Hello,

We supply decorators, small builders and householders, and many of them now carry a straight ladder, a stepladder and a trestle in one small van. We would like one folding multi-purpose ladder to replace all three. It should open from a flat pack into a straight ladder, an A-frame and a low work platform on which boards are laid. We expect to sell 50,000 a year in the middle of the market, so cost matters, but not above everything else.

It must carry a 150 kg person (1,470 N) standing in the middle of any rung, in every shape, without any part yielding. As a straight ladder it should be at least 3 m long, and it will be leant at 65 to 75 degrees. The platform should stand at least 0.8 m high and measure at least 1.5 m between the tops of its legs. We want at least 300 mm of clear tread between the sides, and a base at least 700 mm wide. It will be sold under EN 131, part 4, with rungs 250 to 300 mm apart.

Packed, it has to fit a van shelf 1.1 m long, 1.0 m wide and 0.3 m high, and weigh no more than 15 kg.

One person working alone must be able to change its shape, with a hand free to swing the sections. The joints should lock by themselves on opening. A gloved hand should release each lock with less than 30 N.

It will be used indoors and out, in rain and building dust, and it must not scratch a tiled floor.

We know that your ladder works has no punch for tube, and we don't expect you to buy one for this job.

Regards

## Design

**Four sections, and a hinge in the worst place**

The platform and the van shelf pull against each other. With three sections, the platform would be one section at least 1.5 m long, and the shelf takes 1.1 m. Three sections can't make an even A-frame either. I use four sections of three rungs, joined by three pairs of hinges. The rungs are 280 mm apart, so each section is 840 mm from pivot to pivot, and the pitch carries on across the hinges. The price is a hinge in the middle of the platform, where the bending is high.

With the legs at 74.5 degrees, the feet stand 840 + 910 cos 74.5° + 32 sin 74.5° = 1,114 mm either side of the middle. I assume that they slide freely, which is the hardest case. A user on the rung 140 mm from the middle puts 1,470 × 974 / 2,228 = 643 N on the far feet. That gives 643 × 1.114 = 716 Nm across the ladder, or 358 Nm in each middle hinge. Under the loaded rung each stile sees 403 Nm. Leaning at 65 degrees, a middle hinge sees only about 250 Nm.

**Tubes and rungs**

Steel tube with a 1 mm wall would weigh about 13 kg before any hinge is added. I choose 6063-T6 aluminium with a 1.4 mm wall, and the profiles come to about 7.2 kg. The stile is 56 x 26.5 mm. The middle stiles have their inner corners filled. At a rung hole their section modulus is about 4,150 mm³, so 403 Nm gives 97 MPa against a yield of 170. The leg stiles carry less than half that moment and go without the filling. This takes two extrusion dies with one common outside.

Welding the rungs would soften the stile to about 65 MPa just where it carries 97. Instead, each rung passes through both walls of the stile, is expanded to a bulge inside and is rolled to a lip outside. The rung is a 26 mm square tube. Standing on its middle gives 1,470 × 364 / 4 = 134 Nm and 141 MPa on the platform, or about 160 at a lean of 65 degrees, where the load falls toward a corner; a 24 mm square would then reach about 190. Both treads are ribbed. With no tube punch, the square holes are routed, and their 5.5 mm corners suit a cutter.

**Folding flat**

A pivot on the stile's centre line can't fold two sections side by side. I set it 32 mm off, against half a stile of 28. The folded stiles then lie 8 mm apart, and the release grip between them is 7.9 mm high. That leaves 0.1 mm as drawn, so the moulding's tolerance and the hinges' play have still to be worked out, and the grip lowered to suit. Neighbouring hinges fold opposite ways, so the pack is a zigzag. On the platform the middle hinges therefore stand about 50 mm above the stiles, and the boards must lie between them, on the rungs.

**A lock for one person**

Each hinge has an inner member, a notched disc, turning between two round covers. A sliding pawl lies across it, with an end in a slot of each cover. A plain pin would need play in the notch; 0.2 mm at a 41 mm radius is already 0.3 degrees. I taper the pawl's nose and the notches by 4 degrees a side, so the spring wedges that play out. The load can't push the pawl back, because tan 4° = 0.07 is shared between two rubbing faces, and a friction of about 0.035 on each holds it. Some rock remains in the slots and on the pivot.

At 358 Nm and a mean radius of 41.5 mm, the pawl takes 8.6 kN. The disc is two S355 plates of 2.3 mm, back to back, and their flanks bear about 180 MPa. The 1.8 mm covers bear 4,300 / (17 × 1.8) = 140 MPa at the pawl's ends. All the shells are pressed from strip and zinc plated. The pawl is sintered and hardened, since 300,000 a year of one outline suits a powder press.

The pawl enters 11 mm and lifts 14, so it clears the rim by 3. Its spring reaches 35 N when lifted, which the lever brings down to about 16 N at the middle of the grip.

A user who releases one side must not lose it while reaching for the other. A rod linking the two levers would cross the gap between two rungs, where a climber's foot could catch it. I put a sprung blocking ring on each pivot instead. When the pawl is lifted, a finger of the ring slips under it and holds it out. On opening, the pawl pushes the finger aside and drops into the next notch. To lock again at the same angle, the user folds the hinge a little and reopens it.

The hinge arms slide into the stiles and take four 6 mm rivets each. If the rivets carried everything, the farthest would take about 5.3 kN. In a 1.4 mm wall that is 318 MPa of bearing. Ribs inside the profile thicken it to 2.15 mm and bring this down to 207. The arm has 0.4 mm of play a side in the bore, more than the rivets have in their holes, so the rivets bear first.

**The floor**

The stiles alone are 391 mm apart over their outsides, too narrow a base. A 58 x 20 mm bar lies in a notch at the foot of each pair of legs, held by two M6 screws a stile. Moulded TPE feet and shoes push onto it and snap into holes. Their soles are soft, so as not to scratch tiles, and have two halves that lie flat at the platform's 74.5 degrees, with a rounded ridge between for steeper leans. Leant flatter, the ladder stands on the soles' outer edges.

**Bought parts and assembly**

Stile rivets, disc rivets, spring studs, screws and lock nuts are bought. The stile rivets are semi-tubular, because a hollow tip rolls over under less force than would swell the shank inside the hollow arm.

1. Build each lock on its notch plates, then close it between the covers with the pivot and lever pin, and push on the grip.
2. Soften the rungs' ends by heat, then set three rungs in each pair of stiles.
3. Slide the hinges into the stiles and rivet them.
4. Fit the bars, screws and nuts, then the shoes and feet.

**Against the email**

- 150 kg without yielding: met in the tube sections and on the pawl's bearing faces, missed locally. I estimate that the notch roots, slot ends, pin holes and necks of the hinge shells pass 355 MPa and yield slightly at the first full load. With freely sliding feet their life may be only some 5,000 full loads. Before release the shells must be made of a stronger steel, and if need be of thicker strip in a hinge widened to take it, so that nothing yields and they last in daily trade use; cost will rise, and perhaps mass. The peak stresses at these places still have to be worked out, and from them the steel's grade, the strip and the hinge's width. The model doesn't have the new shells yet: it still has S355 at the present thickness and width. The new shells and the rivet holes must be tested.
- Straight length: met, 3.5 m.
- Platform: met, 1.68 m between the corner pivots and 0.91 m to the top of the rungs.
- Tread and pitch: met, 337 mm and 280 mm.
- Base: met, 900 mm over the feet and 760 between their inner ends.
- Pack: met, about 957 x 900 x 265 mm. The bars set the width; shorter ones would pack better and stand less firmly.
- Mass: to be checked with the new shells. I estimate 13.6 kg with the shells as drawn, which leaves 1.4 kg for thicker ones.
- One-person use: met by the rings and self-closing locks while the hinges are oiled. A very dry hinge may bind as it leaves the folded position, until its lever is lifted. The ramp on which the pawl climbs out must be worked out for dry steel before release, and made gentler if it binds.
- Release under 30 N: met for the spring, about 16 N. Freeing a wedged pawl after a heavy load is to be tested, also dry and dusty.
- Rain, dust and tiles: to be tested, as is the feet's grip at a lean of 65 degrees. The hinges aren't sealed and need oil now and then.
- EN 131-4: to be tested.
- Price: not costed. Parts and tools have to be priced at 50,000 a year, with the new shells, before the design is settled.

Two more things need first articles. The rung's lip stretches 23% at its edge (117 mm round, from 95), which is more than the alloy's tensile elongation. Left hard, it is likely to split, so the rung's ends are softened by heat before they are set. The softening stops 30 mm inside the stile's middle, where the rung carries 30 / 182 of its greatest moment: about 26 MPa at a lean of 65 degrees, against a yield of some 50 for the soft alloy. Whether the lip then rolls without a split, and how firmly the ends hold in the stile, has to be tested before release. And sintered steel is brittle, so pawls must be broken to prove their strength.

design.py (build123d, millimetres) builds the pieces and their assembly, and ends with product, the parts list, where each made piece names the folder of its shop programs. Its other words: bodies: what moves as one, the first standing still; joins: how the copies of a body hold; joints: a tree, each at 0 in the pose drawn; after: joints that move first; holds_by: the pair that keeps a setting, or hand, or load; lifted: off the floor for this move; stops: copies that meet at the end of a range; loops: pins that close a linkage; followers: pushed along until they touch; springs: their two ends; order: each copy with the way it comes from, and how far; show: about six seconds of the product at work; set: formed after fitting; along: threaded on before the wire is fixed; carries: the load of its use; yearly: how many are made in a year; spec: the ratings, loads, sizes and flows of such a product.

FILE: design.py
"""Folding multi-purpose ladder, 4 x 3 rungs, set up as a bridge."""
from math import asin, atan2, cos, degrees, hypot, radians, sin, tan

from build123d import *


# Frames. x runs along a section from its pivot, y toward its back, z across the ladder.
PITCH = 280
SECTION = 3 * PITCH  # pivot to pivot
RUNGS = [PITCH / 2 + k * PITCH for k in range(3)]
TRACK = 364  # between the stiles' middles
OFFSET = 32  # pivot to the stile's centre line
LEAN = 74.5  # legs to the floor
WALL = 1.4  # of stiles, rungs and bars
STILE_D, STILE_W, STILE_R = 56, 26.5, 3
BAND_W, BAND_H, BAND_SLOPE = 6, 0.3, 20  # raised edges of the stile's wide faces
PAD_W, PAD_H, PAD_Y = 10, 0.75, 15.5  # inner ribs that guide the hinge's arm and give the rivets their bearing
FILL_R = 5.3  # the middle stiles carry the greatest moment, and their corners are filled inside
STILE_START, STILE_BACK = 58, OFFSET + STILE_D / 2
RUNG_W, RUNG_R = 26, 5
RIB_W, RIB_H, RIB_SLOPE, RIB_PITCH, RIBS = 3.2, 0.4, 20, 4, 4  # on both treads
RUNG_HOLE, RUNG_HOLE_R = 27.2, 5.5  # under the lip
LIP_W, LIP_R, BULGE_W, BULGE_L = 34, 11, 31, 3
RIVET_D, RIVET_L, RIVET_HOLE, RIVET_HEAD, RIVET_HEAD_H = 6, 30, 6.2, 11, 1.8
RIVET_BORE, RIVET_ROLL = 4.2, 9  # the hollow tip, as rolled over
LEG_RIVETS = [(70, -PAD_Y), (96, -PAD_Y), (86, PAD_Y), (112, PAD_Y)]
RIVETS = [(x, OFFSET + y) for x, y in LEG_RIVETS]
DECK_RIVETS = LEG_RIVETS + [(SECTION - x, -y) for x, y in LEG_RIVETS]

# Stabiliser
BAR_H, BAR_W, BAR_R, BAR_L = 58, 20, 5, 892
BAR_AT = 856
LEG_END = BAR_AT + BAR_H / 2
NOTCH_W, NOTCH_R = BAR_W + 0.3, BAR_R + 0.2  # the bar sits on the notch's root, and the bolts draw its two prongs shut on it
BOLT_D, BOLT_L, BOLT_HOLE, BOLTS = 6, 65, 6.6, (-12, 12)  # ISO 273 medium holes for M6

# Feet and shoes: x runs down the leg from the bar's middle, z along the bar, outward in the feet and inward in the shoes.
SOLE, SOLE_W, SOLE_R = 54, 56, 25  # below the bar's middle; each half of the sole lies flat at one lean
TREAD, TREADS = 1.2, (9, 15, 21)  # grooves in the sole
SKIN, DRAFT = 2.5, 0.6
FLARE_AT = 12  # the flanks spread from here down
FOOT_L, FOOT_RIM, FOOT_END = 70, 4, 4
SHOE_L, COLLAR_L = 58, 33
POCKET_TOP, POCKET_RIB = 26, 2
CRUSH_W, CRUSH_AT, PINCH = 4, 18, 0.4  # ribs that grip the bar
PIP_R, PIP_H, PIP_AT, PIP_HOLE = 2.5, 0.8, 16, 4.2  # pips that snap into the bar
SHOE_AT, FOOT_AT = (TRACK + STILE_W) / 2 + BAND_H, BAR_L / 2 + FOOT_END - FOOT_L
PIPS = [side * (mouth + PIP_AT) for mouth in (SHOE_AT, FOOT_AT) for side in (1, -1)]
DRAIN_L, DRAIN_W, DRAINS = 11, 3, (-16, 16)
TOP, ROOF, FLANK = -BAR_H / 2 - SKIN - 1, BAR_H / 2 + SKIN + 0.6, BAR_W / 2 + SKIN + 0.6
RAKE = tan(radians(90 - LEAN))
HEEL = SOLE - RAKE * SOLE_W / 2

# Hinge, drawn straight: the outer arm along +x, the inner arm along -x.
SHEET, BEND_R, COVER_T, COVER_R = 2.3, 2.5, 1.8, 3  # of notch plates and covers
HALF = 10.8  # middle plane to the shells' faces
INSIDE = HALF - COVER_T
DISC_R = 47
RIM = SHEET + 0.3  # middle plane to the covers' rims
ARM_D, ARM_END = 52.4, 122  # inside the stile
SCARF, LEAD_IN, BEVEL = 18, 4, 0.8  # the arm ends in a bevelled point, which finds the stile's bore
FORM_END = ARM_END + 20  # the press tools run on past the arm
FRONT, BACK = OFFSET - ARM_D / 2, OFFSET + ARM_D / 2
LOBE_R, LOBE_BLEND, THROAT_R = 12.5, 18, 10
STOP_X, STOP_L, NOSE_Y, NOSE_X = 14, 11.8, 50, -15  # the backs meet at STOP_X, half a degree past straight; the stop's other end backs the lifted lever
ARM_SHUT = 56  # from here on the covers' flanges close the arm to a box
BOSS_AT, BOSS_L, BOSS_W, BOSS_R, BOSS_H = 40, 34, 22, 5, 1  # raised round the pawl's slot
DOT_AT, DOT_R = (3, 32), 2
STEP_R, STEP_CORNER = 50.5, 5.5  # where the inner arm steps down to its disc
HUB_R, HUB_TOP, SLOPE = 11, 7, 35
DISC_RIVET_D, DISC_RIVET_R, DISC_RIVET_HOLE = 3, 22.5, 3.2
PIVOT_D, PIVOT_TENON, PIN_D, PIN_TENON = 12, 10, 7, 5
PIVOT_HEAD, PIVOT_HEAD_H, PIN_HEAD, PIN_HEAD_H = 15, 2.5, 8, 1.6
PIN_AT = (32, 49)
PLAY, PIVOT_PLAY, STOP_PLAY = 0.2, 0.15, 0.4  # the stop leaves the pawl room to drop in

# Lock. Its pieces are drawn along x, which is turned by PAWL_ANGLE in the hinge.
PAWL_ANGLE = 33
LOCKS = (40, 180 - LEAN, 180)  # A-frame, bridge and straight
NOTCHES = [PAWL_ANGLE + lock - 180 for lock in LOCKS]
NOTCH_ROOT, CORNER = 4, 1.5  # radii
PARK_RAMP = 32  # folded, the pawl rests in a pocket so that the lever lies flat; it climbs out within so many degrees
PAWL_FROM, PAWL_TO, PAWL_T, LIFT = 33, 50, 10, 14  # its ends, which lie in the covers' slots, and its stroke; lifted, they stay clear of the stile
PAWL_PROUD = 1  # the ends pass through the covers, by more than the pawl's side play
FORK_AT, NOSE, PAWL_BACK, FORK = 29, 36, 58, RIM + 0.3  # it straddles the disc
TAPER, FLANK_PLAY, TAKE_UP = 4, 0.1, 2  # the nose wedges at a self-locking angle; it can sink TAKE_UP deeper, past the flanks' play and wear
WINDOW_L, POST_W, POST_L = 8.5, 6, 5
RELIEF_R, WINDOW_R = 2, 1.2  # the pawl bends between the covers, so the fork's roots are relieved and the window's inner end is rounded
SEAT_AT, SEAT_L, SEAT_TENON, PRONG_W, PRONG_L = 87, 6.5, 4, 7.5, 9
SPRING_D, SPRING_WIRE, SPRING_FREE, SPRING_COILS = 11, 1.1, 35, 7.5
SPRING_L = SEAT_AT - PAWL_BACK
LEVER_T, EYE_R = 3.5, 8
CLAW_AT, CLAW_R, CLAW_NECK, CLAW_ROOT = (51.5, -1.5), 2.5, 3.6, 8  # it stands in a window of the pawl, so the lever is up whenever the pawl is out
KNEE, KNEE_R = 41, 6  # where the lever turns along the stile
TANG_Y, TANG_H, TANG_END, TANG_FIT, SHEATH_AT = 61.4, 4.4, 97, 0.4, 68
CATCH_AT, CATCH_R, CATCH_H = 85, 2, 0.6  # a bead in the grip snaps into the tang
GRIP_AT, GRIP_L, GRIP_W, GRIP_R, GRIP_WALL, GRIP_TOP, SKIRT_Y = 50, 50, 32.5, 8, 2, 67.9, 52

# Blocking ring. It travels with the disc, and its spring holds a finger beside each notch. On opening, the pawl comes along the rim,
# pushes the finger aside and drops in. Lifted, it lets the finger slip back and rests on its tip. On folding, it rides over the fingers.
RING_T, RING_R, RING_Z, RING_BEND = 1.5, 15, HUB_TOP + PLAY, 2.5
FINGER_R, FINGER_TIP = 42.3, 2
PUSH_W, PUSH_RAMP, RIDE_W, RIDE_RAMP = 4, 45, 8, 28  # a finger's steep side is pushed, and its gentle side ridden over
RING_TRAVEL = 22  # its ear runs in a slot of the disc
EAR_ANGLE, EAR_R, EAR_W, EAR_ROOT, EAR_SLOT = 125, 30, 3, 7, 4.5
STUD_ANGLE, STUD_R, STUD_D, STUD_L, STUD_HEAD, STUD_HEAD_H, STUD_Z = 62, 36, 3, 8, 5.2, 1.8, 5.1  # its head stands proud of the disc and keeps the spring's hook on
PULL_D, PULL_WIRE, PULL_FREE, PULL_COILS = 4.4, 0.5, 26, 36


def turned(point, angle):
    return Vector(point).rotate(Axis.Z, angle)


DISC_RIVETS = [turned((DISC_RIVET_R, 0), angle) for angle in (0, 180)]
PIN, CLAW = turned(PIN_AT, -PAWL_ANGLE), Vector(CLAW_AT)
CLAW_L = (PIN - CLAW).length
RING_ASIDE = degrees(atan2(PAWL_T / 2, FORK_AT) + asin(PUSH_W / hypot(FORK_AT, PAWL_T / 2)))
STUD, EAR = turned((STUD_R, 0), STUD_ANGLE), turned((EAR_R + RING_T / 2, 0), EAR_ANGLE + RING_ASIDE)
PULL_WAY = (STUD - EAR).normalized()
PULL_FROM, PULL_TO = EAR + PULL_WAY * EAR_W / 2, STUD - PULL_WAY * STUD_HEAD / 2
PULL_L, PULL_Z = (PULL_TO - PULL_FROM).length, (SHEET + RING_Z) / 2
LOW = (Align.MIN, Align.CENTER)


def at(shape, z):
    """The edges that lie at height z."""
    return shape.edges().filter_by_position(Axis.Z, z - 1e-4, z + 1e-4).filter_by(lambda e: e.bounding_box().size.Z < 1e-3)


def near(sketch, *points):
    """The corner nearest to each point."""
    return [sketch.vertices().sort_by_distance(Vector(p))[0] for p in points]


def stile_section(filled):
    with BuildSketch() as section:
        RectangleRounded(STILE_D, STILE_W + 2 * BAND_H, STILE_R)
        for side in (1, -1):
            with Locations((0, side * (STILE_W + BAND_H) / 2)):
                Trapezoid(STILE_D - 2 * BAND_W, BAND_H, BAND_SLOPE, rotation=90 + 90 * side, mode=Mode.SUBTRACT)
        RectangleRounded(STILE_D - 2 * WALL, STILE_W - 2 * WALL, STILE_R - WALL, mode=Mode.SUBTRACT)
        for side in (1, -1):
            with Locations([(y, side * (STILE_W / 2 - WALL - PAD_H / 2)) for y in (PAD_Y, -PAD_Y)]):
                Trapezoid(PAD_W, PAD_H, 45, rotation=90 + 90 * side)
        if filled:
            with GridLocations(STILE_D / 2 - WALL + PAD_Y, 0, 2, 1):
                Rectangle(STILE_D / 2 - WALL - PAD_Y, STILE_W - 2 * WALL)
            RectangleRounded(STILE_D - 2 * WALL, STILE_W - 2 * (WALL + PAD_H), FILL_R, mode=Mode.SUBTRACT)
    return section.sketch


def stile(end, rivets, filled=False):
    with BuildPart() as rail:
        with BuildSketch(Plane.YZ.offset(STILE_START)):
            add(stile_section(filled))
        extrude(amount=end - STILE_START)
        with BuildSketch():
            with Locations([(x, 0) for x in RUNGS]):
                RectangleRounded(RUNG_HOLE, RUNG_HOLE, RUNG_HOLE_R)
            with Locations(rivets):
                Circle(RIVET_HOLE / 2)
        extrude(amount=STILE_W, both=True, mode=Mode.SUBTRACT)
    return rail.part


def make_middle_stile():
    return stile(SECTION - STILE_START, DECK_RIVETS, filled=True)


def make_leg_stile():
    with BuildPart() as leg:
        add(stile(LEG_END, LEG_RIVETS))
        with BuildSketch(), Locations((LEG_END, 0)):
            RectangleRounded(2 * BAR_H, NOTCH_W, NOTCH_R)
        extrude(amount=STILE_W, both=True, mode=Mode.SUBTRACT)
        with Locations(Plane.XZ), Locations([(BAR_AT + x, 0) for x in BOLTS]):
            Hole(BOLT_HOLE / 2)
    return leg.part


def rung_section():
    with BuildSketch() as section:
        RectangleRounded(RUNG_W, RUNG_W, RUNG_R)
        for side in (90, -90):
            with Locations(Rot(0, 0, side) * Pos(0, (RUNG_W + RIB_H) / 2)), GridLocations(RIB_PITCH, 0, RIBS, 1):
                Trapezoid(RIB_W, RIB_H, RIB_SLOPE)
        RectangleRounded(RUNG_W - 2 * WALL, RUNG_W - 2 * WALL, RUNG_R - WALL, mode=Mode.SUBTRACT)
    return section.sketch


def make_rung():
    """As set: each end is expanded into the stile, with a bulge inside it and a lip outside."""
    inside, outside = (TRACK - STILE_W) / 2, (TRACK + STILE_W) / 2
    with BuildPart() as end:
        with BuildSketch(Plane.XY.offset(inside - BULGE_L)):
            RectangleRounded(BULGE_W, BULGE_W, LIP_R - (LIP_W - BULGE_W) / 2)
        extrude(amount=BULGE_L)
        fillet(at(end, inside - BULGE_L), WALL)
        with BuildSketch(Plane.XY.offset(inside)):
            RectangleRounded(RUNG_HOLE, RUNG_HOLE, RUNG_HOLE_R)
        extrude(amount=STILE_W)
        with BuildSketch(Plane.XY.offset(outside)):
            RectangleRounded(LIP_W, LIP_W, LIP_R)
        extrude(amount=WALL)
        with BuildSketch():
            RectangleRounded(RUNG_HOLE - 2 * WALL, RUNG_HOLE - 2 * WALL, RUNG_HOLE_R - WALL)
        extrude(amount=TRACK, mode=Mode.SUBTRACT)
        fillet(at(end, outside + WALL), 0.8 * WALL)
    with BuildPart() as rung:
        extrude(rung_section(), amount=inside - BULGE_L, both=True)
        add([end.part, mirror(end.part, Plane.XY, mode=Mode.PRIVATE)])
    return rung.part


def make_bar():
    with BuildPart() as bar:
        with BuildSketch():
            RectangleRounded(BAR_H, BAR_W, BAR_R)
            offset(amount=-WALL, mode=Mode.SUBTRACT)
        extrude(amount=BAR_L / 2, both=True)
        with Locations(Plane.XZ), Locations([(x, side * TRACK / 2) for x in BOLTS for side in (1, -1)]):
            Hole(BOLT_HOLE / 2)
        with Locations(Plane.XZ), Locations([(0, z) for z in PIPS]):
            Hole(PIP_HOLE / 2)
    return bar.part


def sole_block(flank, length):
    """A symmetric outline, from the flank's corners down to the sole, with draft and tread."""
    side = [*flank, (HEEL, SOLE_W / 2)]
    with BuildPart() as block:
        with BuildSketch() as profile:
            Polygon(*[(x, -y) for x, y in side], (SOLE, 0), *side[::-1], align=None)
            for corner, radius in ((flank[0], 2 * SKIN), (side[-1], SKIN)):
                fillet(near(profile, corner, (corner[0], -corner[1])), radius)
            fillet(near(profile, (SOLE, 0)), SOLE_R)
        extrude(amount=length, taper=DRAFT)
        with Locations([Pos(SOLE - RAKE * y, way * y) * Rot(0, -DRAFT, 0) * Pos(0, 0, length / 2) for y in TREADS for way in (1, -1)]):
            Box(TREAD, TREAD, length + 2, rotation=(0, 0, 45), mode=Mode.SUBTRACT)
    return block.part


def socket(depth):
    """The room for the bar: drafted walls, ribs without draft that grip, and a pip in each flank."""
    slack = depth * tan(radians(DRAFT))
    with BuildPart() as room:
        with BuildSketch():
            RectangleRounded(BAR_H + 2 * slack + PLAY, BAR_W + 2 * slack + PLAY, BAR_R)
        extrude(amount=depth, taper=DRAFT)
        with BuildSketch():
            with GridLocations(2 * CRUSH_AT, BAR_W + SKIN - 2 * PINCH, 2, 2):
                Rectangle(CRUSH_W, SKIN)
            with GridLocations(BAR_H + SKIN - 2 * PINCH, BAR_W / 2, 2, 2):
                Rectangle(SKIN, CRUSH_W)
        extrude(amount=depth, mode=Mode.SUBTRACT)
        for side in (1, -1):
            with Locations(Pos(0, side * (BAR_W / 2 + PIP_R - PIP_H), PIP_AT) * Rot(90 * side, 0, 0)):
                Sphere(PIP_R, mode=Mode.SUBTRACT)
    return room.part


def pockets(depth, top=POCKET_TOP):
    """Cores in the sole and in the flanks beside the bar, with ribs between them."""
    wide = lambda x: FLANK - 1.1 * SKIN + (x - FLARE_AT) * (SOLE_W / 2 - FLANK) / (HEEL - FLARE_AT)
    side = [(x, wide(x)) for x in (top, HEEL - SKIN)]
    with BuildPart() as cores:
        with BuildSketch() as section:
            Polygon(*[(x, -y) for x, y in side], (SOLE - 1.4 * SKIN, 0), *side[::-1], align=None)
            Rectangle(2 * ROOF, 2 * FLANK, mode=Mode.SUBTRACT)
            with GridLocations(0, FLANK - POCKET_RIB / 2, 1, 3):
                Rectangle(2 * SOLE, POCKET_RIB, mode=Mode.SUBTRACT)
        for face in section.faces():
            extrude(face, amount=depth, dir=(0, 0, 1), taper=DRAFT)
    return cores.part


def foot_block():
    return sole_block([(TOP, FLANK)], FOOT_L)


def foot_recess():
    """The hollow in one flank, between the rim and the end plate."""
    with BuildPart() as recess:
        with BuildSketch():
            Polygon((TOP, FLANK), (FLARE_AT, FLANK), (HEEL, SOLE_W / 2), (HEEL, SOLE_W), (TOP, SOLE_W), align=None)
        extrude(amount=FOOT_L, dir=(0, 0, 1))
        with BuildSketch(Plane.YZ):
            with Locations((FLANK - 1, (FOOT_L + FOOT_RIM - FOOT_END) / 2)):
                Trapezoid(FOOT_L - FOOT_RIM - FOOT_END, SOLE_W, 90 + 2 * DRAFT, rotation=-90, align=(Align.CENTER, Align.MIN))
        extrude(amount=SOLE_W, both=True, mode=Mode.INTERSECT)
    return recess.part


def foot_drains():
    with BuildPart() as drains:
        with BuildSketch(Plane.XY.offset(FOOT_L - FOOT_END)), Locations([(x, 0) for x in DRAINS]):
            SlotOverall(DRAIN_L, DRAIN_W, rotation=90)
        extrude(amount=FOOT_END, taper=-2 * DRAFT)
    return drains.part


def make_foot():
    with BuildPart() as foot:
        add(foot_block())
        add([foot_recess(), mirror(foot_recess(), Plane.XZ, mode=Mode.PRIVATE), foot_drains()], mode=Mode.SUBTRACT)
        add([socket(FOOT_L - FOOT_END), pockets(FOOT_L - FOOT_END)], mode=Mode.SUBTRACT)
    return foot.part


def make_shoe():
    with BuildPart() as shoe:
        add(sole_block([(TOP, FLANK), (FLARE_AT, FLANK)], SHOE_L))
        with BuildSketch(Plane.XZ):
            Polygon((2 * TOP, COLLAR_L), (BAR_H / 2 + PLAY, COLLAR_L), (BAR_H / 2 + 3 * PLAY, SHOE_L), (2 * TOP, SHOE_L), align=None)
        extrude(amount=SOLE_W, both=True, mode=Mode.SUBTRACT)
        add([socket(COLLAR_L), pockets(COLLAR_L - SKIN)], mode=Mode.SUBTRACT)
        with Locations(Pos(0, 0, SHOE_L) * Rot(180, 0, 0)):
            add(pockets(SHOE_L - COLLAR_L, ROOF), mode=Mode.SUBTRACT)
    return shoe.part


def cover_outline(end):
    with BuildSketch() as outline:
        Circle(DISC_R)
        with Locations(PIN_AT):
            Circle(LOBE_R)
        Polygon((0, FRONT), (end, FRONT), (end, BACK), (PIN_AT[0] + LOBE_R / 2, BACK), align=None)
        fillet(near(outline, (STOP_X, DISC_R), (PIN_AT[0] + LOBE_R, BACK)), LOBE_BLEND)
        fillet(near(outline, (DISC_R, FRONT)), THROAT_R)
    return outline.sketch


def cover_form(inset, deeper=0):
    """What lies under the cover's outer skin, or under a skin so far inside it."""
    top, less = HALF - inset, inset * tan(radians(SLOPE / 2))
    with BuildPart() as form:
        with BuildSketch(Plane.XY.offset(-deeper)):
            add(cover_outline(FORM_END))
            fillet(vertices().group_by(Axis.X)[-1], 4 * SHEET)
            offset(amount=-inset)
        extrude(amount=top + deeper)
        fillet(at(form, top), COVER_R + COVER_T - inset)
        with BuildSketch(Plane.XY.offset(top)):
            with Locations(Rot(0, 0, PAWL_ANGLE) * Pos(BOSS_AT, 0)):
                RectangleRounded(BOSS_L, BOSS_W, BOSS_R)
            with Locations(DOT_AT):
                Circle(DOT_R + BOSS_H)
            offset(amount=-less)
        extrude(amount=BOSS_H, taper=90 - SLOPE)
    return form.part


def pawl_slot():
    """Round at the inner end, where the load is; the outer end stops the lifted pawl."""
    with BuildSketch() as slot:
        with Locations((PAWL_FROM - TAKE_UP, 0)):
            Circle((PAWL_T + PLAY) / 2)
            Rectangle(PAWL_TO + LIFT - PAWL_FROM + TAKE_UP, PAWL_T + PLAY, align=LOW)
        fillet(slot.vertices().group_by(Axis.X)[-1], 2 * PLAY)
    return slot.sketch


def cover_holes():
    with BuildSketch() as holes:
        Circle((PIVOT_TENON + PLAY / 2) / 2)
        for places, d in ((RIVETS, RIVET_HOLE), ([PIN_AT], PIN_TENON + PLAY / 2)):
            with Locations(places):
                Circle(d / 2)
        with Locations(Rot(0, 0, PAWL_ANGLE)):
            add(pawl_slot())
            with Locations((SEAT_AT + SEAT_L - SEAT_TENON - PLAY, 0)):
                Rectangle(SEAT_TENON + PLAY, SHEET + PLAY, align=LOW)
    return holes.sketch


def arm_scrap():
    """What is trimmed off the end of an arm that lies along +x."""
    with BuildPart() as scrap:
        with BuildSketch():
            Polygon((ARM_END - SCARF, FRONT), (ARM_END - SCARF, 0), (2 * ARM_END, 0), (2 * ARM_END, 2 * BACK), (ARM_END - LEAD_IN, 2 * BACK),
                    (ARM_END - LEAD_IN, BACK), (ARM_END, BACK - LEAD_IN), (ARM_END, OFFSET + PAD_Y - LEAD_IN), align=None)
        extrude(amount=2 * HALF, both=True)
        with BuildSketch(Plane.XZ):
            Polygon((ARM_END - LEAD_IN, HALF), (ARM_END, HALF - BEVEL), (ARM_END, HALF), align=None)
        extrude(amount=BACK, both=True)
    return scrap.part


def make_right_cover():
    with BuildPart() as cover:
        add(cover_form(0))
        add([cover_form(COVER_T), arm_scrap()], mode=Mode.SUBTRACT)
        with BuildSketch():  # the rim clears the disc; the lobe's and the arm's flanges stay
            with Locations((ARM_SHUT, 0)):
                Rectangle(ARM_END, 2 * ARM_END, align=(Align.MAX, Align.CENTER))
            with Locations((STOP_X + STOP_PLAY, OFFSET)):
                Rectangle(PIN_AT[0] + LOBE_R - STOP_X, ARM_D, align=Align.MIN, mode=Mode.SUBTRACT)
        extrude(amount=RIM, mode=Mode.SUBTRACT)
        with BuildSketch(), Locations((STOP_X + STOP_L, OFFSET)):  # behind the stop, the lobe's flange guides the lever
            Rectangle(2 * LOBE_R, ARM_D, align=Align.MIN)
        extrude(amount=LEVER_T / 2 + PLAY, mode=Mode.SUBTRACT)
        split(bisect_by=Plane.XY.offset(PLAY / 2))
        extrude(cover_holes(), amount=2 * HALF, mode=Mode.SUBTRACT)
    return cover.part


def make_left_cover():
    return mirror(make_right_cover(), Plane.XY)

def plate_form(inset):
    """What lies under the notch plate's outer skin, or under a skin so far inside it: the raised arm and the hub."""
    floor, root, crown = SHEET - inset, BEND_R + inset, BEND_R + SHEET - inset
    hub_r = HUB_R - inset * tan(radians(SLOPE / 2))
    with BuildPart() as form:
        with Locations((0, 0, floor)):
            Box(4 * ARM_END, 2 * ARM_END, HALF, align=(Align.CENTER, Align.CENTER, Align.MAX))
        with BuildSketch(Plane.XY.offset(floor)):
            with Locations((0, OFFSET)):
                Rectangle(FORM_END, ARM_D - 2 * (BEND_R + PLAY + STEP_CORNER), align=(Align.MAX, Align.CENTER))
            Circle(STEP_R + STEP_CORNER, mode=Mode.SUBTRACT)
            offset(amount=STEP_CORNER - inset)
        extrude(amount=HALF - SHEET)
        with Locations((0, 0, floor)):
            Cone(hub_r + (HUB_TOP - SHEET) / tan(radians(SLOPE)), hub_r, HUB_TOP - SHEET, align=(Align.CENTER, Align.CENTER, Align.MIN))
        fillet(at(form, HALF - inset) + at(form, HUB_TOP - inset), crown)
        fillet([e for w in form.faces().filter_by(Plane.XY).sort_by(Axis.Z)[1].inner_wires() for e in w.edges()], root)
    return form.part

def both_sides(side):
    """An outline that is symmetric about x, from the corners of one side."""
    return [(x, -y) for x, y in side] + side[::-1]


def wedge(start, end, play=0):
    """The taper of the pawl's nose, and of the notches."""
    return both_sides([(x, PAWL_T / 2 + play - (DISC_R - x) * tan(radians(TAPER))) for x in (start, end)])


def notch():
    with BuildSketch() as cut:
        Polygon(*wedge(NOSE - TAKE_UP - NOTCH_ROOT, PAWL_BACK, FLANK_PLAY), align=None)
        fillet(cut.vertices().group_by(Axis.X)[0], NOTCH_ROOT - PLAY)
    return cut.sketch


def park_pocket():
    floor, wall, crest = NOSE - PLAY, -PAWL_T / 2 - CORNER, turned((DISC_R, 0), PARK_RAMP)
    foot = (floor, wedge(NOSE, DISC_R)[-1][1])
    with BuildSketch() as cut:
        with BuildLine():
            Polyline(crest, (PAWL_BACK, crest.Y), (PAWL_BACK, wall), (floor, wall), foot)
            RadiusArc(foot, crest, -DISC_R)
        make_face()
        fillet(near(cut, (floor, wall)), CORNER)
    return cut.sketch


def plate_outline():
    with BuildSketch() as outline:
        with BuildLine():
            Polyline((STOP_X, NOSE_Y), (STOP_X, FRONT), (-ARM_END, FRONT), (-ARM_END, BACK), (NOSE_X, BACK))
            TangentArc((NOSE_X, BACK), (STOP_X, NOSE_Y), tangent=(1, 0))
        make_face()
        Circle(DISC_R)
        fillet(near(outline, (-DISC_R, FRONT)), THROAT_R)
        for angle in NOTCHES:
            with Locations(Rot(0, 0, angle)):
                add(notch(), mode=Mode.SUBTRACT)
        with Locations(Rot(0, 0, PAWL_ANGLE - 180)):
            add(park_pocket(), mode=Mode.SUBTRACT)
        fillet(near(outline, *[turned((DISC_R, y), angle) for angle in NOTCHES for y in (-PAWL_T / 2, PAWL_T / 2)]), 0.5)
    return outline.sketch


def plate_holes():
    half_travel = turned((EAR_R + RING_T, EAR_W / 2), RING_TRAVEL / 2).Y
    with BuildSketch() as holes:
        Circle((PIVOT_D + PIVOT_PLAY) / 2)
        for places, d in (([(-x, y) for x, y in RIVETS], RIVET_HOLE), (DISC_RIVETS, DISC_RIVET_HOLE), ([STUD], STUD_D)):
            with Locations(places):
                Circle(d / 2)
        with Locations(Rot(0, 0, EAR_ANGLE + RING_TRAVEL / 2) * Pos(EAR_R + PLAY, 0)):
            RectangleRounded(EAR_SLOT, 2 * half_travel, 1)
    return holes.sketch


def make_right_notch_plate():
    with BuildPart() as plate:
        add(plate_form(0))
        add(plate_form(SHEET), mode=Mode.SUBTRACT)
        extrude(plate_outline(), amount=2 * HALF, both=True, mode=Mode.INTERSECT)
        extrude(plate_holes(), amount=2 * HALF, both=True, mode=Mode.SUBTRACT)
        mirror(arm_scrap(), Plane.YZ, mode=Mode.SUBTRACT)
    return plate.part


def make_left_notch_plate():
    return mirror(make_right_notch_plate(), Plane.XY)


def shoulder_rivet(d, tenon, head, high):
    """As set: the shoulders keep the covers apart, and both tenons are upset over them."""
    with BuildPart() as rivet:
        with BuildSketch(Plane.XZ):
            with BuildLine():
                Polyline((0, HALF + high), (0, 0), (d / 2, 0), (d / 2, INSIDE), (tenon / 2, INSIDE), (tenon / 2, HALF), (head / 2, HALF), (head / 2, HALF + high / 3))
                TangentArc((0, HALF + high), (head / 2, HALF + high / 3), tangent=(1, 0))
            make_face()
        revolve(axis=Axis.Z)
        mirror(about=Plane.XY)
    return rivet.part


def make_pivot():
    return shoulder_rivet(PIVOT_D, PIVOT_TENON, PIVOT_HEAD, PIVOT_HEAD_H)


def make_lever_pin():
    return shoulder_rivet(PIN_D, PIN_TENON, PIN_HEAD, PIN_HEAD_H)


def make_pawl():
    """A fork with an end in each cover's slot, a tapered nose between them, a window for the claw and a post for the spring."""
    window = CLAW.X + CLAW_R + TAKE_UP - WINDOW_L
    with BuildPart() as pawl:
        with BuildSketch(Plane.XZ) as outline:
            for start, end, half in ((PAWL_FROM, PAWL_TO, HALF + BOSS_H + PAWL_PROUD), (FORK_AT, PAWL_TO, INSIDE + BOSS_H - 2 * PLAY), (FORK_AT, PAWL_BACK, INSIDE - 2 * PLAY)):
                with Locations((start, 0)):
                    Rectangle(end - start, 2 * half, align=LOW)
            Rectangle(2 * NOSE, 2 * FORK, mode=Mode.SUBTRACT)
            with Locations([(NOSE - RELIEF_R, side * FORK) for side in (1, -1)]):
                Circle(RELIEF_R, mode=Mode.SUBTRACT)
            with Locations((window, 0)):
                Rectangle(WINDOW_L, LEVER_T + 3 * PLAY, align=LOW, mode=Mode.SUBTRACT)
            fillet(outline.vertices() - near(outline, *[(x, side * FORK) for x in (NOSE, window) for side in (1, -1)]), 0.5)
            fillet(near(outline, (window, FORK), (window, -FORK)), WINDOW_R)
        extrude(amount=PAWL_T / 2, both=True)
        with BuildSketch():
            Rectangle(DISC_R, 2 * PAWL_T, align=LOW)
            Polygon(*wedge(0, DISC_R), align=None, mode=Mode.SUBTRACT)
        extrude(amount=FORK + 1.5 * RELIEF_R, both=True, mode=Mode.SUBTRACT)
        with BuildSketch(Plane.XZ) as post:
            with Locations((PAWL_BACK, 0)):
                Rectangle(POST_L, POST_W, align=LOW)
            fillet(post.vertices().group_by(Axis.X)[-1], POST_W / 4)
        extrude(amount=POST_W / 2, both=True)
    return pawl.part


def seat_outline():
    with BuildSketch() as outline:
        for x, length, width in ((-PRONG_L, PRONG_L, PRONG_W), (0, SEAT_L, 2 * INSIDE - PLAY), (SEAT_L - SEAT_TENON, SEAT_TENON, 2 * HALF)):
            with Locations((x, 0)):
                Rectangle(length, width, align=LOW)
        fillet(outline.vertices().group_by(Axis.X)[0], SHEET)
        fillet(near(outline, *[(x, side * y) for x, y in ((0, INSIDE), (SEAT_L - SEAT_TENON, HALF), (SEAT_L, HALF)) for side in (1, -1)]), 0.8)
    return outline.sketch


def make_spring_seat():
    with BuildPart() as seat:
        extrude(seat_outline(), amount=SHEET / 2, both=True)
    return seat.part


def lever_outline():
    root, top = Vector(PIN_AT), TANG_Y + TANG_H
    claw = Rot(0, 0, PAWL_ANGLE) * Location(Plane(CLAW, x_dir=PIN - CLAW))
    with BuildSketch() as outline:
        with BuildLine():
            Polyline(root + turned((EYE_R, 0), 135), (KNEE, top), (TANG_END, top), (TANG_END, TANG_Y), (GRIP_AT, TANG_Y), root + turned((EYE_R, 0), -45), close=True)
        make_face()
        with Locations(PIN_AT):
            Circle(EYE_R)
        with Locations(claw):
            Circle(CLAW_R)
            Polygon(*both_sides([(0, CLAW_NECK / 2), (CLAW_L, CLAW_ROOT / 2)]), align=None)
        with Locations((CATCH_AT, top + CATCH_R - CATCH_H)):
            Circle(CATCH_R, mode=Mode.SUBTRACT)
        fillet(near(outline, (KNEE, top), (GRIP_AT, TANG_Y)), KNEE_R)
        fillet(near(outline, (TANG_END, top), (TANG_END, TANG_Y)), 1.5)
        fillet(near(outline, *[(claw * Pos(x, side * CLAW_R)).position for x in (CLAW_R, CLAW_L - EYE_R) for side in (1, -1)]), 2)
    return outline.sketch


def make_lever():
    with BuildPart() as lever:
        extrude(lever_outline(), amount=LEVER_T / 2, both=True)
        with Locations(PIN_AT):
            Hole((PIN_D + PLAY) / 2)
    return lever.part


def grip_form(inset):
    """The grip's outside, or with an inset the room under it, before the skirts are shaped."""
    top, half, end = GRIP_TOP - inset, GRIP_W / 2 - inset, GRIP_AT + GRIP_L - inset
    with BuildPart() as form:
        with BuildSketch(Plane.YZ.offset(GRIP_AT)), Locations((top, 0)):
            Rectangle(2 * (top - SKIRT_Y), 2 * half, align=(Align.MAX, Align.CENTER))
        extrude(amount=end - GRIP_AT, taper=DRAFT)
        fillet(form.faces().sort_by(Axis.X)[-1].edges().filter_by(lambda e: abs(e.center().Z) > 1), GRIP_R - inset)
        fillet(form.faces().sort_by(Axis.Y)[-1].edges().sort_by(Axis.X)[1:], 1.75 * GRIP_WALL - inset)
    return form.part


def grip_block():
    end = GRIP_AT + GRIP_L
    with BuildPart() as block:
        with BuildSketch() as side:
            Polygon((GRIP_AT, SKIRT_Y), (end - 2 * GRIP_R, SKIRT_Y + 2), (end - GRIP_R, STILE_BACK), (end, STILE_BACK + 0.5), (end, 2 * GRIP_TOP), (GRIP_AT, 2 * GRIP_TOP), align=None)
            fillet(near(side, (end - 2 * GRIP_R, SKIRT_Y)), 2 * GRIP_R)
        extrude(amount=GRIP_W, both=True)
        add(grip_form(0), mode=Mode.INTERSECT)
    return block.part


def grip_room():
    """Under the grip lie the stile and a sheath that takes the lever's tang."""
    with BuildPart() as room:
        add(grip_form(GRIP_WALL))
        with BuildSketch(Plane.YZ.offset(SHEATH_AT)), Locations((STILE_BACK + 0.5, 0)):
            Rectangle(2 * TANG_H, LEVER_T + 1.5 * GRIP_WALL, align=LOW)
        extrude(amount=GRIP_AT + GRIP_L - SHEATH_AT, taper=-DRAFT, mode=Mode.SUBTRACT)
        with BuildSketch(Plane.YZ.offset(GRIP_AT)), Locations((TANG_Y + TANG_H / 2, 0)):
            Rectangle(TANG_H - TANG_FIT, LEVER_T - TANG_FIT)
        extrude(amount=TANG_END - GRIP_AT)
        with Locations((CATCH_AT, TANG_Y + TANG_H + CATCH_R - CATCH_H)):
            Cylinder(CATCH_R, LEVER_T, mode=Mode.SUBTRACT)
    return room.part


def make_grip():
    with BuildPart() as grip:
        add(grip_block())
        add(grip_room(), mode=Mode.SUBTRACT)
    return grip.part


def ring_outline():
    """The flat part of the blocking ring: the hub, a finger for each notch, and the arm that ends in the ear."""
    side = lambda way, width, ramp: [(0, way * width), (FINGER_R - (width - FINGER_TIP / 2) * tan(radians(ramp)), way * width), (FINGER_R, way * FINGER_TIP / 2)]
    with BuildSketch() as outline:
        Circle(RING_R)
        with Locations([Rot(0, 0, angle) for angle in NOTCHES]):
            Polygon(*side(-1, PUSH_W, PUSH_RAMP), *side(1, RIDE_W, RIDE_RAMP)[::-1], align=None)
        with Locations(Rot(0, 0, EAR_ANGLE)):
            Polygon(*both_sides([(0, EAR_ROOT), (EAR_R - RING_BEND, EAR_W / 2)]), align=None)
        roots = near(outline, *[turned((RING_R, y), angle) for angle in (*NOTCHES, EAR_ANGLE) for y in (-PUSH_W, RIDE_W)])
        fillet(roots + outline.vertices().filter_by(lambda v: hypot(v.X, v.Y) > EAR_R), CORNER)
    return outline.sketch


def make_blocking_ring():
    with BuildPart() as ring:
        with BuildSketch(Plane.XY.offset(RING_Z)):
            add(ring_outline())
            Circle((PIVOT_D + PLAY) / 2, mode=Mode.SUBTRACT)
        extrude(amount=RING_T)
        with BuildSketch(Plane.XZ.rotated((0, 0, EAR_ANGLE))):
            with Locations((EAR_R - RING_BEND, RING_Z - RING_BEND)):
                Circle(RING_BEND + RING_T)
                Circle(RING_BEND, mode=Mode.SUBTRACT)
                Rectangle(RING_R, RING_R, align=Align.MIN, mode=Mode.INTERSECT)
            with Locations((EAR_R, PLAY)):
                Rectangle(RING_T, RING_Z - RING_BEND - PLAY, align=Align.MIN)
        extrude(amount=EAR_W / 2, both=True)
    return ring.part


def tube(d, wall, length):
    with BuildPart() as piece:
        with BuildSketch():
            Circle(d / 2)
            Circle(d / 2 - wall, mode=Mode.SUBTRACT)
        extrude(amount=length)
    return piece.part


def make_pawl_spring():
    return tube(SPRING_D, SPRING_WIRE, SPRING_L)


def make_ring_spring():  # the coil alone, without its hooks round ear and stud
    return tube(PULL_D, PULL_WIRE, PULL_L)


def make_stud():  # without its three grooves
    """Round-head grooved pin, ISO 8746."""
    with BuildPart() as stud:
        with BuildSketch(Plane.XZ):
            with BuildLine():
                Polyline((0, STUD_HEAD_H), (0, -STUD_L), (STUD_D / 2, -STUD_L), (STUD_D / 2, 0), (STUD_HEAD / 2, 0))
                TangentArc((0, STUD_HEAD_H), (STUD_HEAD / 2, 0), tangent=(1, 0))
            make_face()
        revolve(axis=Axis.Z)
    return stud.part


def make_stile_rivet():
    """Semi-tubular rivet, as set: its hollow tip rolls over under less force than would upset the shank in the hollow arm."""
    with BuildPart() as rivet:
        with BuildSketch(Plane.XZ):
            with BuildLine():
                Polyline((RIVET_BORE / 2, -STILE_W), (RIVET_BORE / 2, 0.5 - STILE_W), (0, 1.5 - STILE_W), (0, RIVET_HEAD_H))
                TangentArc((0, RIVET_HEAD_H), (RIVET_HEAD / 2, RIVET_HEAD_H / 4), tangent=(1, 0))
                Polyline((RIVET_HEAD / 2, RIVET_HEAD_H / 4), (RIVET_HEAD / 2, 0), (RIVET_D / 2, 0), (RIVET_D / 2, -STILE_W), (RIVET_ROLL / 2, -STILE_W))
                TangentArc((RIVET_ROLL / 2, -STILE_W), (RIVET_BORE / 2, -STILE_W), tangent=(0, -1))
            make_face()
        revolve(axis=Axis.Z)
    return rivet.part


def make_disc_rivet():  # the shank swells to fill its holes when it is set
    d = DISC_RIVET_D
    with BuildPart() as rivet:
        with BuildSketch(Plane.XZ):
            with BuildLine():
                Polyline((0, 0.6 * d), (0, -SHEET), (d / 2, -SHEET), (d / 2, 0), (0.875 * d, 0))
                TangentArc((0, 0.6 * d), (0.875 * d, 0), tangent=(1, 0))
            make_face()
        revolve(axis=Axis.Z)
        mirror(about=Plane.XY.offset(-SHEET))
    return rivet.part


def make_bolt():
    """Button head screw, ISO 7380 M6."""
    with BuildPart() as bolt:
        with BuildSketch(Plane.XZ):
            with BuildLine():
                Polyline((2.1, 3.3), (0, 3.3), (0, -BOLT_L), (BOLT_D / 2, -BOLT_L), (BOLT_D / 2, 0), (5.25, 0), (5.25, 0.5))
                RadiusArc((2.1, 3.3), (5.25, 0.5), 5.6)
            make_face()
        revolve(axis=Axis.Z)
        with BuildSketch(Plane.XY.offset(3.3)):
            RegularPolygon(2, 6, major_radius=False)
        extrude(amount=-2.1, mode=Mode.SUBTRACT)
    return bolt.part


def make_nut():
    """Nylon-insert nut, ISO 10511 M6."""
    with BuildPart() as nut:
        with BuildSketch():
            RegularPolygon(5, 6, major_radius=False)
        extrude(amount=5.2)
        Cylinder(4.7, 7, align=(Align.CENTER, Align.CENTER, Align.MIN))
        fillet(at(nut, 7), 0.8)
        Hole(BOLT_D / 2)
    return nut.part


# Places. Hinges 1 and 2 are the left pair, 3 and 4 the middle pair, 5 and 6 the right pair.
PIVOT_Z = (BAR_AT + SOLE) * sin(radians(LEAN)) - OFFSET * cos(radians(LEAN))
OTHER_END = Rot(0, 0, 180)
RIGHT_LEG = Location(Plane((SECTION, 0, PIVOT_Z), x_dir=(cos(radians(LEAN)), 0, -sin(radians(LEAN))), z_dir=(0, -1, 0)))
RIGHT_DECK = Location(Plane((SECTION, 0, PIVOT_Z), x_dir=(-1, 0, 0), z_dir=(0, 1, 0)))
MIDDLE = Location(Plane((0, 0, PIVOT_Z + 2 * OFFSET), x_dir=(1, 0, 0), z_dir=(0, 1, 0)))
LEGS, DECKS = [OTHER_END * RIGHT_LEG, RIGHT_LEG], [OTHER_END * RIGHT_DECK, RIGHT_DECK]
SIDES = [Pos(0, 0, side * TRACK / 2) for side in (-1, 1)]
HINGES = [axis * side for axis in (LEGS[0], MIDDLE, LEGS[1]) for side in SIDES]
DISCS = [hinge * Rot(0, 0, bend) for hinge, bend in zip(HINGES, (LEAN, LEAN, 0, 0, LEAN, LEAN))]
SLOTS = [hinge * Rot(0, 0, PAWL_ANGLE) for hinge in HINGES]
BARS = [leg * Pos(BAR_AT, OFFSET) for leg in LEGS]
ENDS = [bar * Rot(turn, 0, 0) for bar in BARS for turn in (0, 180)]
BOLT_AXES = [bar * side * Pos(x, 0) * Rot(turn, 0, 0) for bar, turn in zip(BARS, (90, -90)) for side in SIDES for x in BOLTS]
ARM_RIVETS = [place * Pos(way * x, y, STILE_W / 2) for places, way in ((HINGES, 1), (DISCS, -1)) for place in places for x, y in RIVETS]
PULL = Location(Plane(PULL_FROM + Vector(0, 0, PULL_Z), z_dir=PULL_WAY))

if __name__ == "__main__":
    def copies(make, places, shift=Pos()):
        piece = make()
        return [place * shift * piece for place in places]

    assembly = Compound(children=[
        *copies(make_middle_stile, [deck * side for deck in DECKS for side in SIDES], Pos(0, OFFSET)),  # Middle stile
        *copies(make_leg_stile, [leg * side for leg in LEGS for side in SIDES], Pos(0, OFFSET)),  # Leg stile
        *copies(make_rung, [frame * Pos(x, OFFSET) for frame in DECKS + LEGS for x in RUNGS]),  # Rung
        *copies(make_bar, BARS),  # Stabiliser bar
        *copies(make_foot, ENDS, Pos(0, 0, FOOT_AT)),  # Foot
        *copies(make_shoe, ENDS, Pos(0, 0, SHOE_AT)),  # Shoe
        *copies(make_bolt, BOLT_AXES, Pos(0, 0, STILE_D / 2)),  # Bar bolt
        *copies(make_nut, BOLT_AXES, Rot(180, 0, 0) * Pos(0, 0, STILE_D / 2)),  # Bar nut
        *copies(make_right_cover, HINGES),  # Right cover
        *copies(make_left_cover, HINGES),  # Left cover
        *copies(make_right_notch_plate, DISCS),  # Right notch plate
        *copies(make_left_notch_plate, DISCS),  # Left notch plate
        *copies(make_disc_rivet, [disc * Pos(p) for disc in DISCS for p in DISC_RIVETS], Pos(0, 0, SHEET)),  # Disc rivet
        *copies(make_pivot, HINGES),  # Pivot
        *copies(make_pawl, SLOTS),  # Pawl
        *copies(make_pawl_spring, SLOTS, Pos(PAWL_BACK, 0) * Rot(0, 90, 0)),  # Pawl spring
        *copies(make_spring_seat, SLOTS, Pos(SEAT_AT, 0) * Rot(90, 0, 0)),  # Spring seat
        *copies(make_lever, HINGES),  # Lever
        *copies(make_lever_pin, HINGES, Pos(PIN_AT)),  # Lever pin
        *copies(make_grip, HINGES),  # Grip
        *copies(make_blocking_ring, DISCS, Rot(0, 0, RING_ASIDE)),  # Blocking ring
        *copies(make_ring_spring, DISCS, PULL),  # Ring spring
        *copies(make_stud, DISCS, Pos(STUD.X, STUD.Y, STUD_Z)),  # Spring stud
        *copies(make_stile_rivet, ARM_RIVETS),  # Stile rivet
    ])


def named(piece, *numbers):
    return [f"{piece}-{n}" for n in numbers]


def run(piece, k, count):
    """The k-th lot of so many copies."""
    return named(piece, *range(count * (k - 1) + 1, count * k + 1))


def point(place, *p):
    return list((place * Pos(*p)).position)


def way(place, *v):
    return list((place * Pos(*v)).position - place.position)


def outer(k):
    return [f"{p}-{k}" for p in ("Right cover", "Left cover", "Pivot", "Lever pin", "Spring seat")] + run("Stile rivet", k, 4)


def inner(k):
    return [f"{p}-{k}" for p in ("Right notch plate", "Left notch plate", "Spring stud", "Ring spring")] + run("Disc rivet", k, 2) + run("Stile rivet", k + 6, 4)


def leg(k):
    lots = (("Leg stile", 2), ("Stabiliser bar", 1), ("Foot", 2), ("Shoe", 2), ("Bar bolt", 4), ("Bar nut", 4))
    return run("Rung", k + 2, 3) + [copy for piece, count in lots for copy in run(piece, k, count)]


def put(copies, place=Pos(), direction=(0, 0, 1), travel=30):
    return {"put": [copies] if isinstance(copies, str) else copies, "from": way(place, *direction), "travel": travel}


def frame_steps(name, stiles, rungs, place):
    return {"group": name, "steps": [{"put": stiles[:1]}, put(rungs, place, travel=40), put(stiles[1], place, travel=40)]}


def hinge_steps(k, hinge):
    slot, down = SLOTS[k - 1], (0, 0, -1)
    return [{"group": f"lock {k}", "steps": [{"put": [f"Right notch plate-{k}"]}, put(f"Left notch plate-{k}", hinge, down), put(run("Disc rivet", k, 2), hinge),
                                             *[put(f"{piece}-{k}", hinge) for piece in ("Spring stud", "Ring spring", "Blocking ring")],
                                             *[put(f"{piece}-{k}", slot, (1, 0, 0)) for piece in ("Pawl", "Pawl spring", "Spring seat")], put(f"Lever-{k}", slot, (0, 1, 0))]},
            {"group": f"hinge {k}", "steps": [{"put": [f"Right cover-{k}"]}, put([f"Pivot-{k}", f"Lever pin-{k}"], hinge, down), put(f"@lock {k}", hinge, down),
                                              put(f"Left cover-{k}", hinge, down), put(f"Grip-{k}", hinge, (1, 0, 0), GRIP_L)]}]

def stabiliser_steps(k):
    ends, bolts = list(zip(ENDS, named("Shoe", 1, 2, 3, 4), named("Foot", 1, 2, 3, 4)))[2 * k - 2:2 * k], BOLT_AXES[4 * k - 1]
    return [put(f"Stabiliser bar-{k}", BARS[k - 1], (1, 0, 0), BAR_H + 5), put(run("Bar bolt", k, 4), bolts, travel=BOLT_L + 5), put(run("Bar nut", k, 4), bolts, (0, 0, -1)),
            *[step for end, shoe, foot in ends for step in (put(shoe, end, travel=BAR_L / 3), put(foot, end, travel=FOOT_L))]]


def each(joint, value, *pairs):
    """The same setting in both hinges of these pairs."""
    return {f"{joint} {k}": value for pair in pairs for k in (2 * pair - 1, 2 * pair)}


def swing(out):
    """The lever's angle when its claw has drawn the pawl out so far."""
    return degrees(asin((CLAW.X + out * (1 + TAKE_UP / LIFT) - PIN.X) / CLAW_L) - asin((CLAW.X - PIN.X) / CLAW_L))


def release(*pairs):
    """The levers lift the pawls; the rings slip under them and keep both up."""
    return [{"move": each("lever", angle, *pairs), "seconds": 0.3} for angle in (SWING, LATCHED)]


def made(name, material, finish, **more):
    return {name: {"folder": name.lower().replace(" ", "_"), "material": material, "finish": finish, **more}}


ALUMINIUM, STRIP, WIRE, CARBON, TOUGH = "aluminium 6063-T6", "structural steel S355", "cold-heading steel C10C", "steel C45", "alloy steel 42CrMo4"
SOFT = "TPE"
SIX = range(1, 7)

CARRIERS = ["left leg"] * 2 + ["right deck"] * 2 + ["right leg"] * 2  # of each hinge's covers
DISC_CARRIERS = ["left deck"] * 4 + ["right deck"] * 2
FOLDS = [("left fold", "left deck", "left leg", LEAN), ("middle fold", "left deck", "right deck", 0), ("right fold", "right deck", "right leg", LEAN)]
SWING, LATCHED, ON_RIM = swing(LIFT), swing(FINGER_R - FORK_AT + PLAY), swing(DISC_R - NOSE)
SLIDE_IN = ARM_END - STILE_START + 5

product = {
    "name": "Folding multi-purpose ladder",
    "yearly": 50000,
    "pieces": {
        **made("Middle stile", ALUMINIUM, "aluminium"), **made("Leg stile", ALUMINIUM, "aluminium"),
        **made("Rung", ALUMINIUM, "aluminium", set=True), **made("Stabiliser bar", ALUMINIUM, "aluminium"),
        **made("Foot", SOFT, "#4892c2 plastic"), **made("Shoe", SOFT, "#4892c2 plastic"), **made("Grip", SOFT, "#ee3340 plastic"),
        **made("Right cover", STRIP, "zinc steel"), **made("Left cover", STRIP, "zinc steel"),
        **made("Right notch plate", STRIP, "zinc steel"), **made("Left notch plate", STRIP, "zinc steel"),
        **made("Lever", TOUGH, "zinc steel"), **made("Spring seat", STRIP, "zinc steel"), **made("Blocking ring", CARBON, "zinc steel"),
        **made("Pivot", WIRE, "zinc steel", set=True), **made("Lever pin", WIRE, "zinc steel", set=True),
        **made("Pawl", "sintered steel", "zinc steel"),
        **made("Pawl spring", "stainless steel 304", "stainless steel"), **made("Ring spring", "stainless steel 304", "stainless steel"),
        "Spring stud": {"bought": "grooved pin 3 x 8, round head, steel, ISO 8746", "material": "mild steel", "finish": "zinc steel", "grams": 0.6},
        "Stile rivet": {"bought": f"semi-tubular rivet {RIVET_D} x {RIVET_L}, oval head, steel, grips {STILE_W}", "material": "zinc steel", "finish": "zinc steel", "grams": 7, "set": True},
        "Disc rivet": {"bought": f"RIVET {DISC_RIVET_D}x{2 * SHEET}", "finish": "zinc steel"},
        "Bar bolt": {"bought": f"ISO7380 M{BOLT_D}x{BOLT_L}", "finish": "zinc steel"},
        "Bar nut": {"bought": f"ISO10511 M{BOLT_D}", "finish": "zinc steel"},
    },
    "bodies": {
        "left deck": run("Middle stile", 1, 2) + run("Rung", 1, 3) + inner(1) + inner(2) + inner(3) + inner(4),
        "right deck": run("Middle stile", 2, 2) + run("Rung", 2, 3) + outer(3) + outer(4) + inner(5) + inner(6),
        "left leg": leg(1) + outer(1) + outer(2),
        "right leg": leg(2) + outer(5) + outer(6),
        **{f"lever {k}": [f"Lever-{k}", f"Grip-{k}"] for k in SIX},
        **{f"pawl {k}": [f"Pawl-{k}", f"Pawl spring-{k}"] for k in SIX},
        **{f"ring {k}": [f"Blocking ring-{k}"] for k in SIX},
    },
    "joins": [
        # The rungs are expanded, and orbital heads roll their lips over cold
        *[[rung, stile, "stake"] for k, stiles in enumerate([run(p, n, 2) for p in ("Middle stile", "Leg stile") for n in (1, 2)], 1) for rung in run("Rung", k, 3) for stile in stiles],
        *[[f"{pin}-{k}", f"{cover}-{k}", "stake"] for k in SIX for pin in ("Pivot", "Lever pin") for cover in ("Right cover", "Left cover")],
        *[[f"{a}-{k}", f"{b}-{k}", how] for k in SIX for a, b, how in (("Spring stud", "Right notch plate", "press"), ("Spring stud", "Left notch plate", "press"), ("Grip", "Lever", "snap"))],
        *[[f"Stabiliser bar-{k}", copy, "snap"] for k in (1, 2) for copy in run("Foot", k, 2) + run("Shoe", k, 2)],  # their ribs press too
    ],
    "joints": [
        # The levers are lifted once, one after the other, and the rings then keep the pawls out. Both pawls of a pair hold it, each in both notch plates
        *[{"name": name, "type": "hinge", "on": on, "moves": moves, "at": point(HINGES[2 * n - 1], 0, 0, 0), "axis": way(HINGES[2 * n - 1], 0, 0, 1), "range": [bend - 180, bend],
           "after": each("lever", SWING, n), "holds_by": [f"Pawl-{2 * n}", f"Right notch plate-{2 * n}"], "lifted": True} for n, (name, on, moves, bend) in enumerate(FOLDS, 1)],
        *[joint for k, hinge, slot, on, disc in zip(SIX, HINGES, SLOTS, CARRIERS, DISC_CARRIERS) for joint in (
            {"name": f"lever {k}", "type": "hinge", "on": on, "moves": f"lever {k}", "at": point(hinge, *PIN_AT, 0), "axis": way(hinge, 0, 0, 1), "range": [0, SWING]},
            {"name": f"pawl {k}", "type": "slide", "on": on, "moves": f"pawl {k}", "at": point(slot, NOSE, 0, 0), "axis": way(slot, 1, 0, 0), "range": [0, LIFT]},
            {"name": f"ring {k}", "type": "hinge", "on": disc, "moves": f"ring {k}", "at": point(hinge, 0, 0, RING_Z), "axis": way(hinge, 0, 0, 1), "range": [-RING_ASIDE, RING_TRAVEL - RING_ASIDE]})],
    ],
    "stops": [
        # The pawls lock at straight, and the stop lies STOP_PLAY beyond
        *[{"joint": name, "at": bend, "between": [f"Right notch plate-{2 * n}", f"Right cover-{2 * n}"]} for n, (name, _, _, bend) in enumerate(FOLDS, 1)],
        *[stop for k in SIX for stop in (
            {"joint": f"pawl {k}", "at": LIFT, "between": [f"Pawl-{k}", f"Right cover-{k}"]},
            {"joint": f"ring {k}", "at": -RING_ASIDE, "between": [f"Blocking ring-{k}", f"Right notch plate-{k}"]})],
    ],
    "loops": [{"between": [f"pawl {k}", f"lever {k}"], "type": "slot", "at": point(slot, *(PIN + (CLAW - PIN) * LIFT / (LIFT + TAKE_UP))), "axis": way(slot, 0, 0, 1), "along": way(slot, 0, 1, 0)}
              for k, slot in zip(SIX, SLOTS)],
    "followers": [{"joint": f"ring {k}", "between": [f"Blocking ring-{k}", f"Pawl-{k}"], "toward": -1} for k in SIX],
    "springs": [spring for k, place, slot, on, disc in zip(SIX, DISCS, SLOTS, CARRIERS, DISC_CARRIERS) for spring in (
        {"copy": f"Pawl spring-{k}", "from": [f"pawl {k}", point(slot, PAWL_BACK, 0, 0)], "to": [on, point(slot, SEAT_AT, 0, 0)]},
        {"copy": f"Ring spring-{k}", "from": [f"ring {k}", point(place * PULL, 0, 0, 0)], "to": [disc, point(place * PULL, 0, 0, PULL_L)]})],
    "order": [
        *[step for k, hinge in zip(SIX, HINGES) for step in hinge_steps(k, hinge)],
        *[frame_steps(f"deck {k}", run("Middle stile", k, 2), run("Rung", k, 3), DECKS[k - 1]) for k in (1, 2)],
        *[frame_steps(f"leg {k}", run("Leg stile", k, 2), run("Rung", k + 2, 3), LEGS[k - 1]) for k in (1, 2)],
        {"put": ["@deck 1"]},
        *[put(f"@hinge {k}", DISCS[k - 1], (1, 0, 0), SLIDE_IN) for k in (1, 2, 3, 4)],
        put("@deck 2", MIDDLE, (1, 0, 0), SLIDE_IN),
        *[put(f"@hinge {k}", DISCS[k - 1], (1, 0, 0), SLIDE_IN) for k in (5, 6)],
        *[put(f"@leg {k}", LEGS[k - 1], (1, 0, 0), SLIDE_IN) for k in (1, 2)],
        *[put(run("Stile rivet", k, 4), HINGES[(k - 1) % 6]) for k in range(1, 13)],
        *stabiliser_steps(1), *stabiliser_steps(2),
    ],
    "show": [
        *release(1, 3),
        {"move": {"left fold": 42, "right fold": 42}, "seconds": 0.8, "steady": True},
        {"move": {"left fold": LEAN, "right fold": LEAN, **each("lever", ON_RIM, 1, 3)}, "seconds": 0.6, "steady": True},
        {"move": each("lever", 0, 1, 3), "seconds": 0.2},
        *release(1, 2, 3),
        {"move": {name: bend - 180 + 20 for name, _, _, bend in FOLDS}, "seconds": 2.2, "steady": True},
        {"move": {**{name: bend - 180 for name, _, _, bend in FOLDS}, **each("lever", 0, 1, 2, 3)}, "seconds": 0.5, "steady": True},
    ],
    "carries": [{"on": ["Rung-3"], "newtons": 1470}],
    "spec": {"grams": 12500, "size": [2210, None, 940], "use": "outdoor", "loads": [{"joint": "lever 1", "newtons": 100}],
             "work": [{"drive": "lever 1", "by": "finger", "out": "pawl 1", "travel": LIFT}]},
}
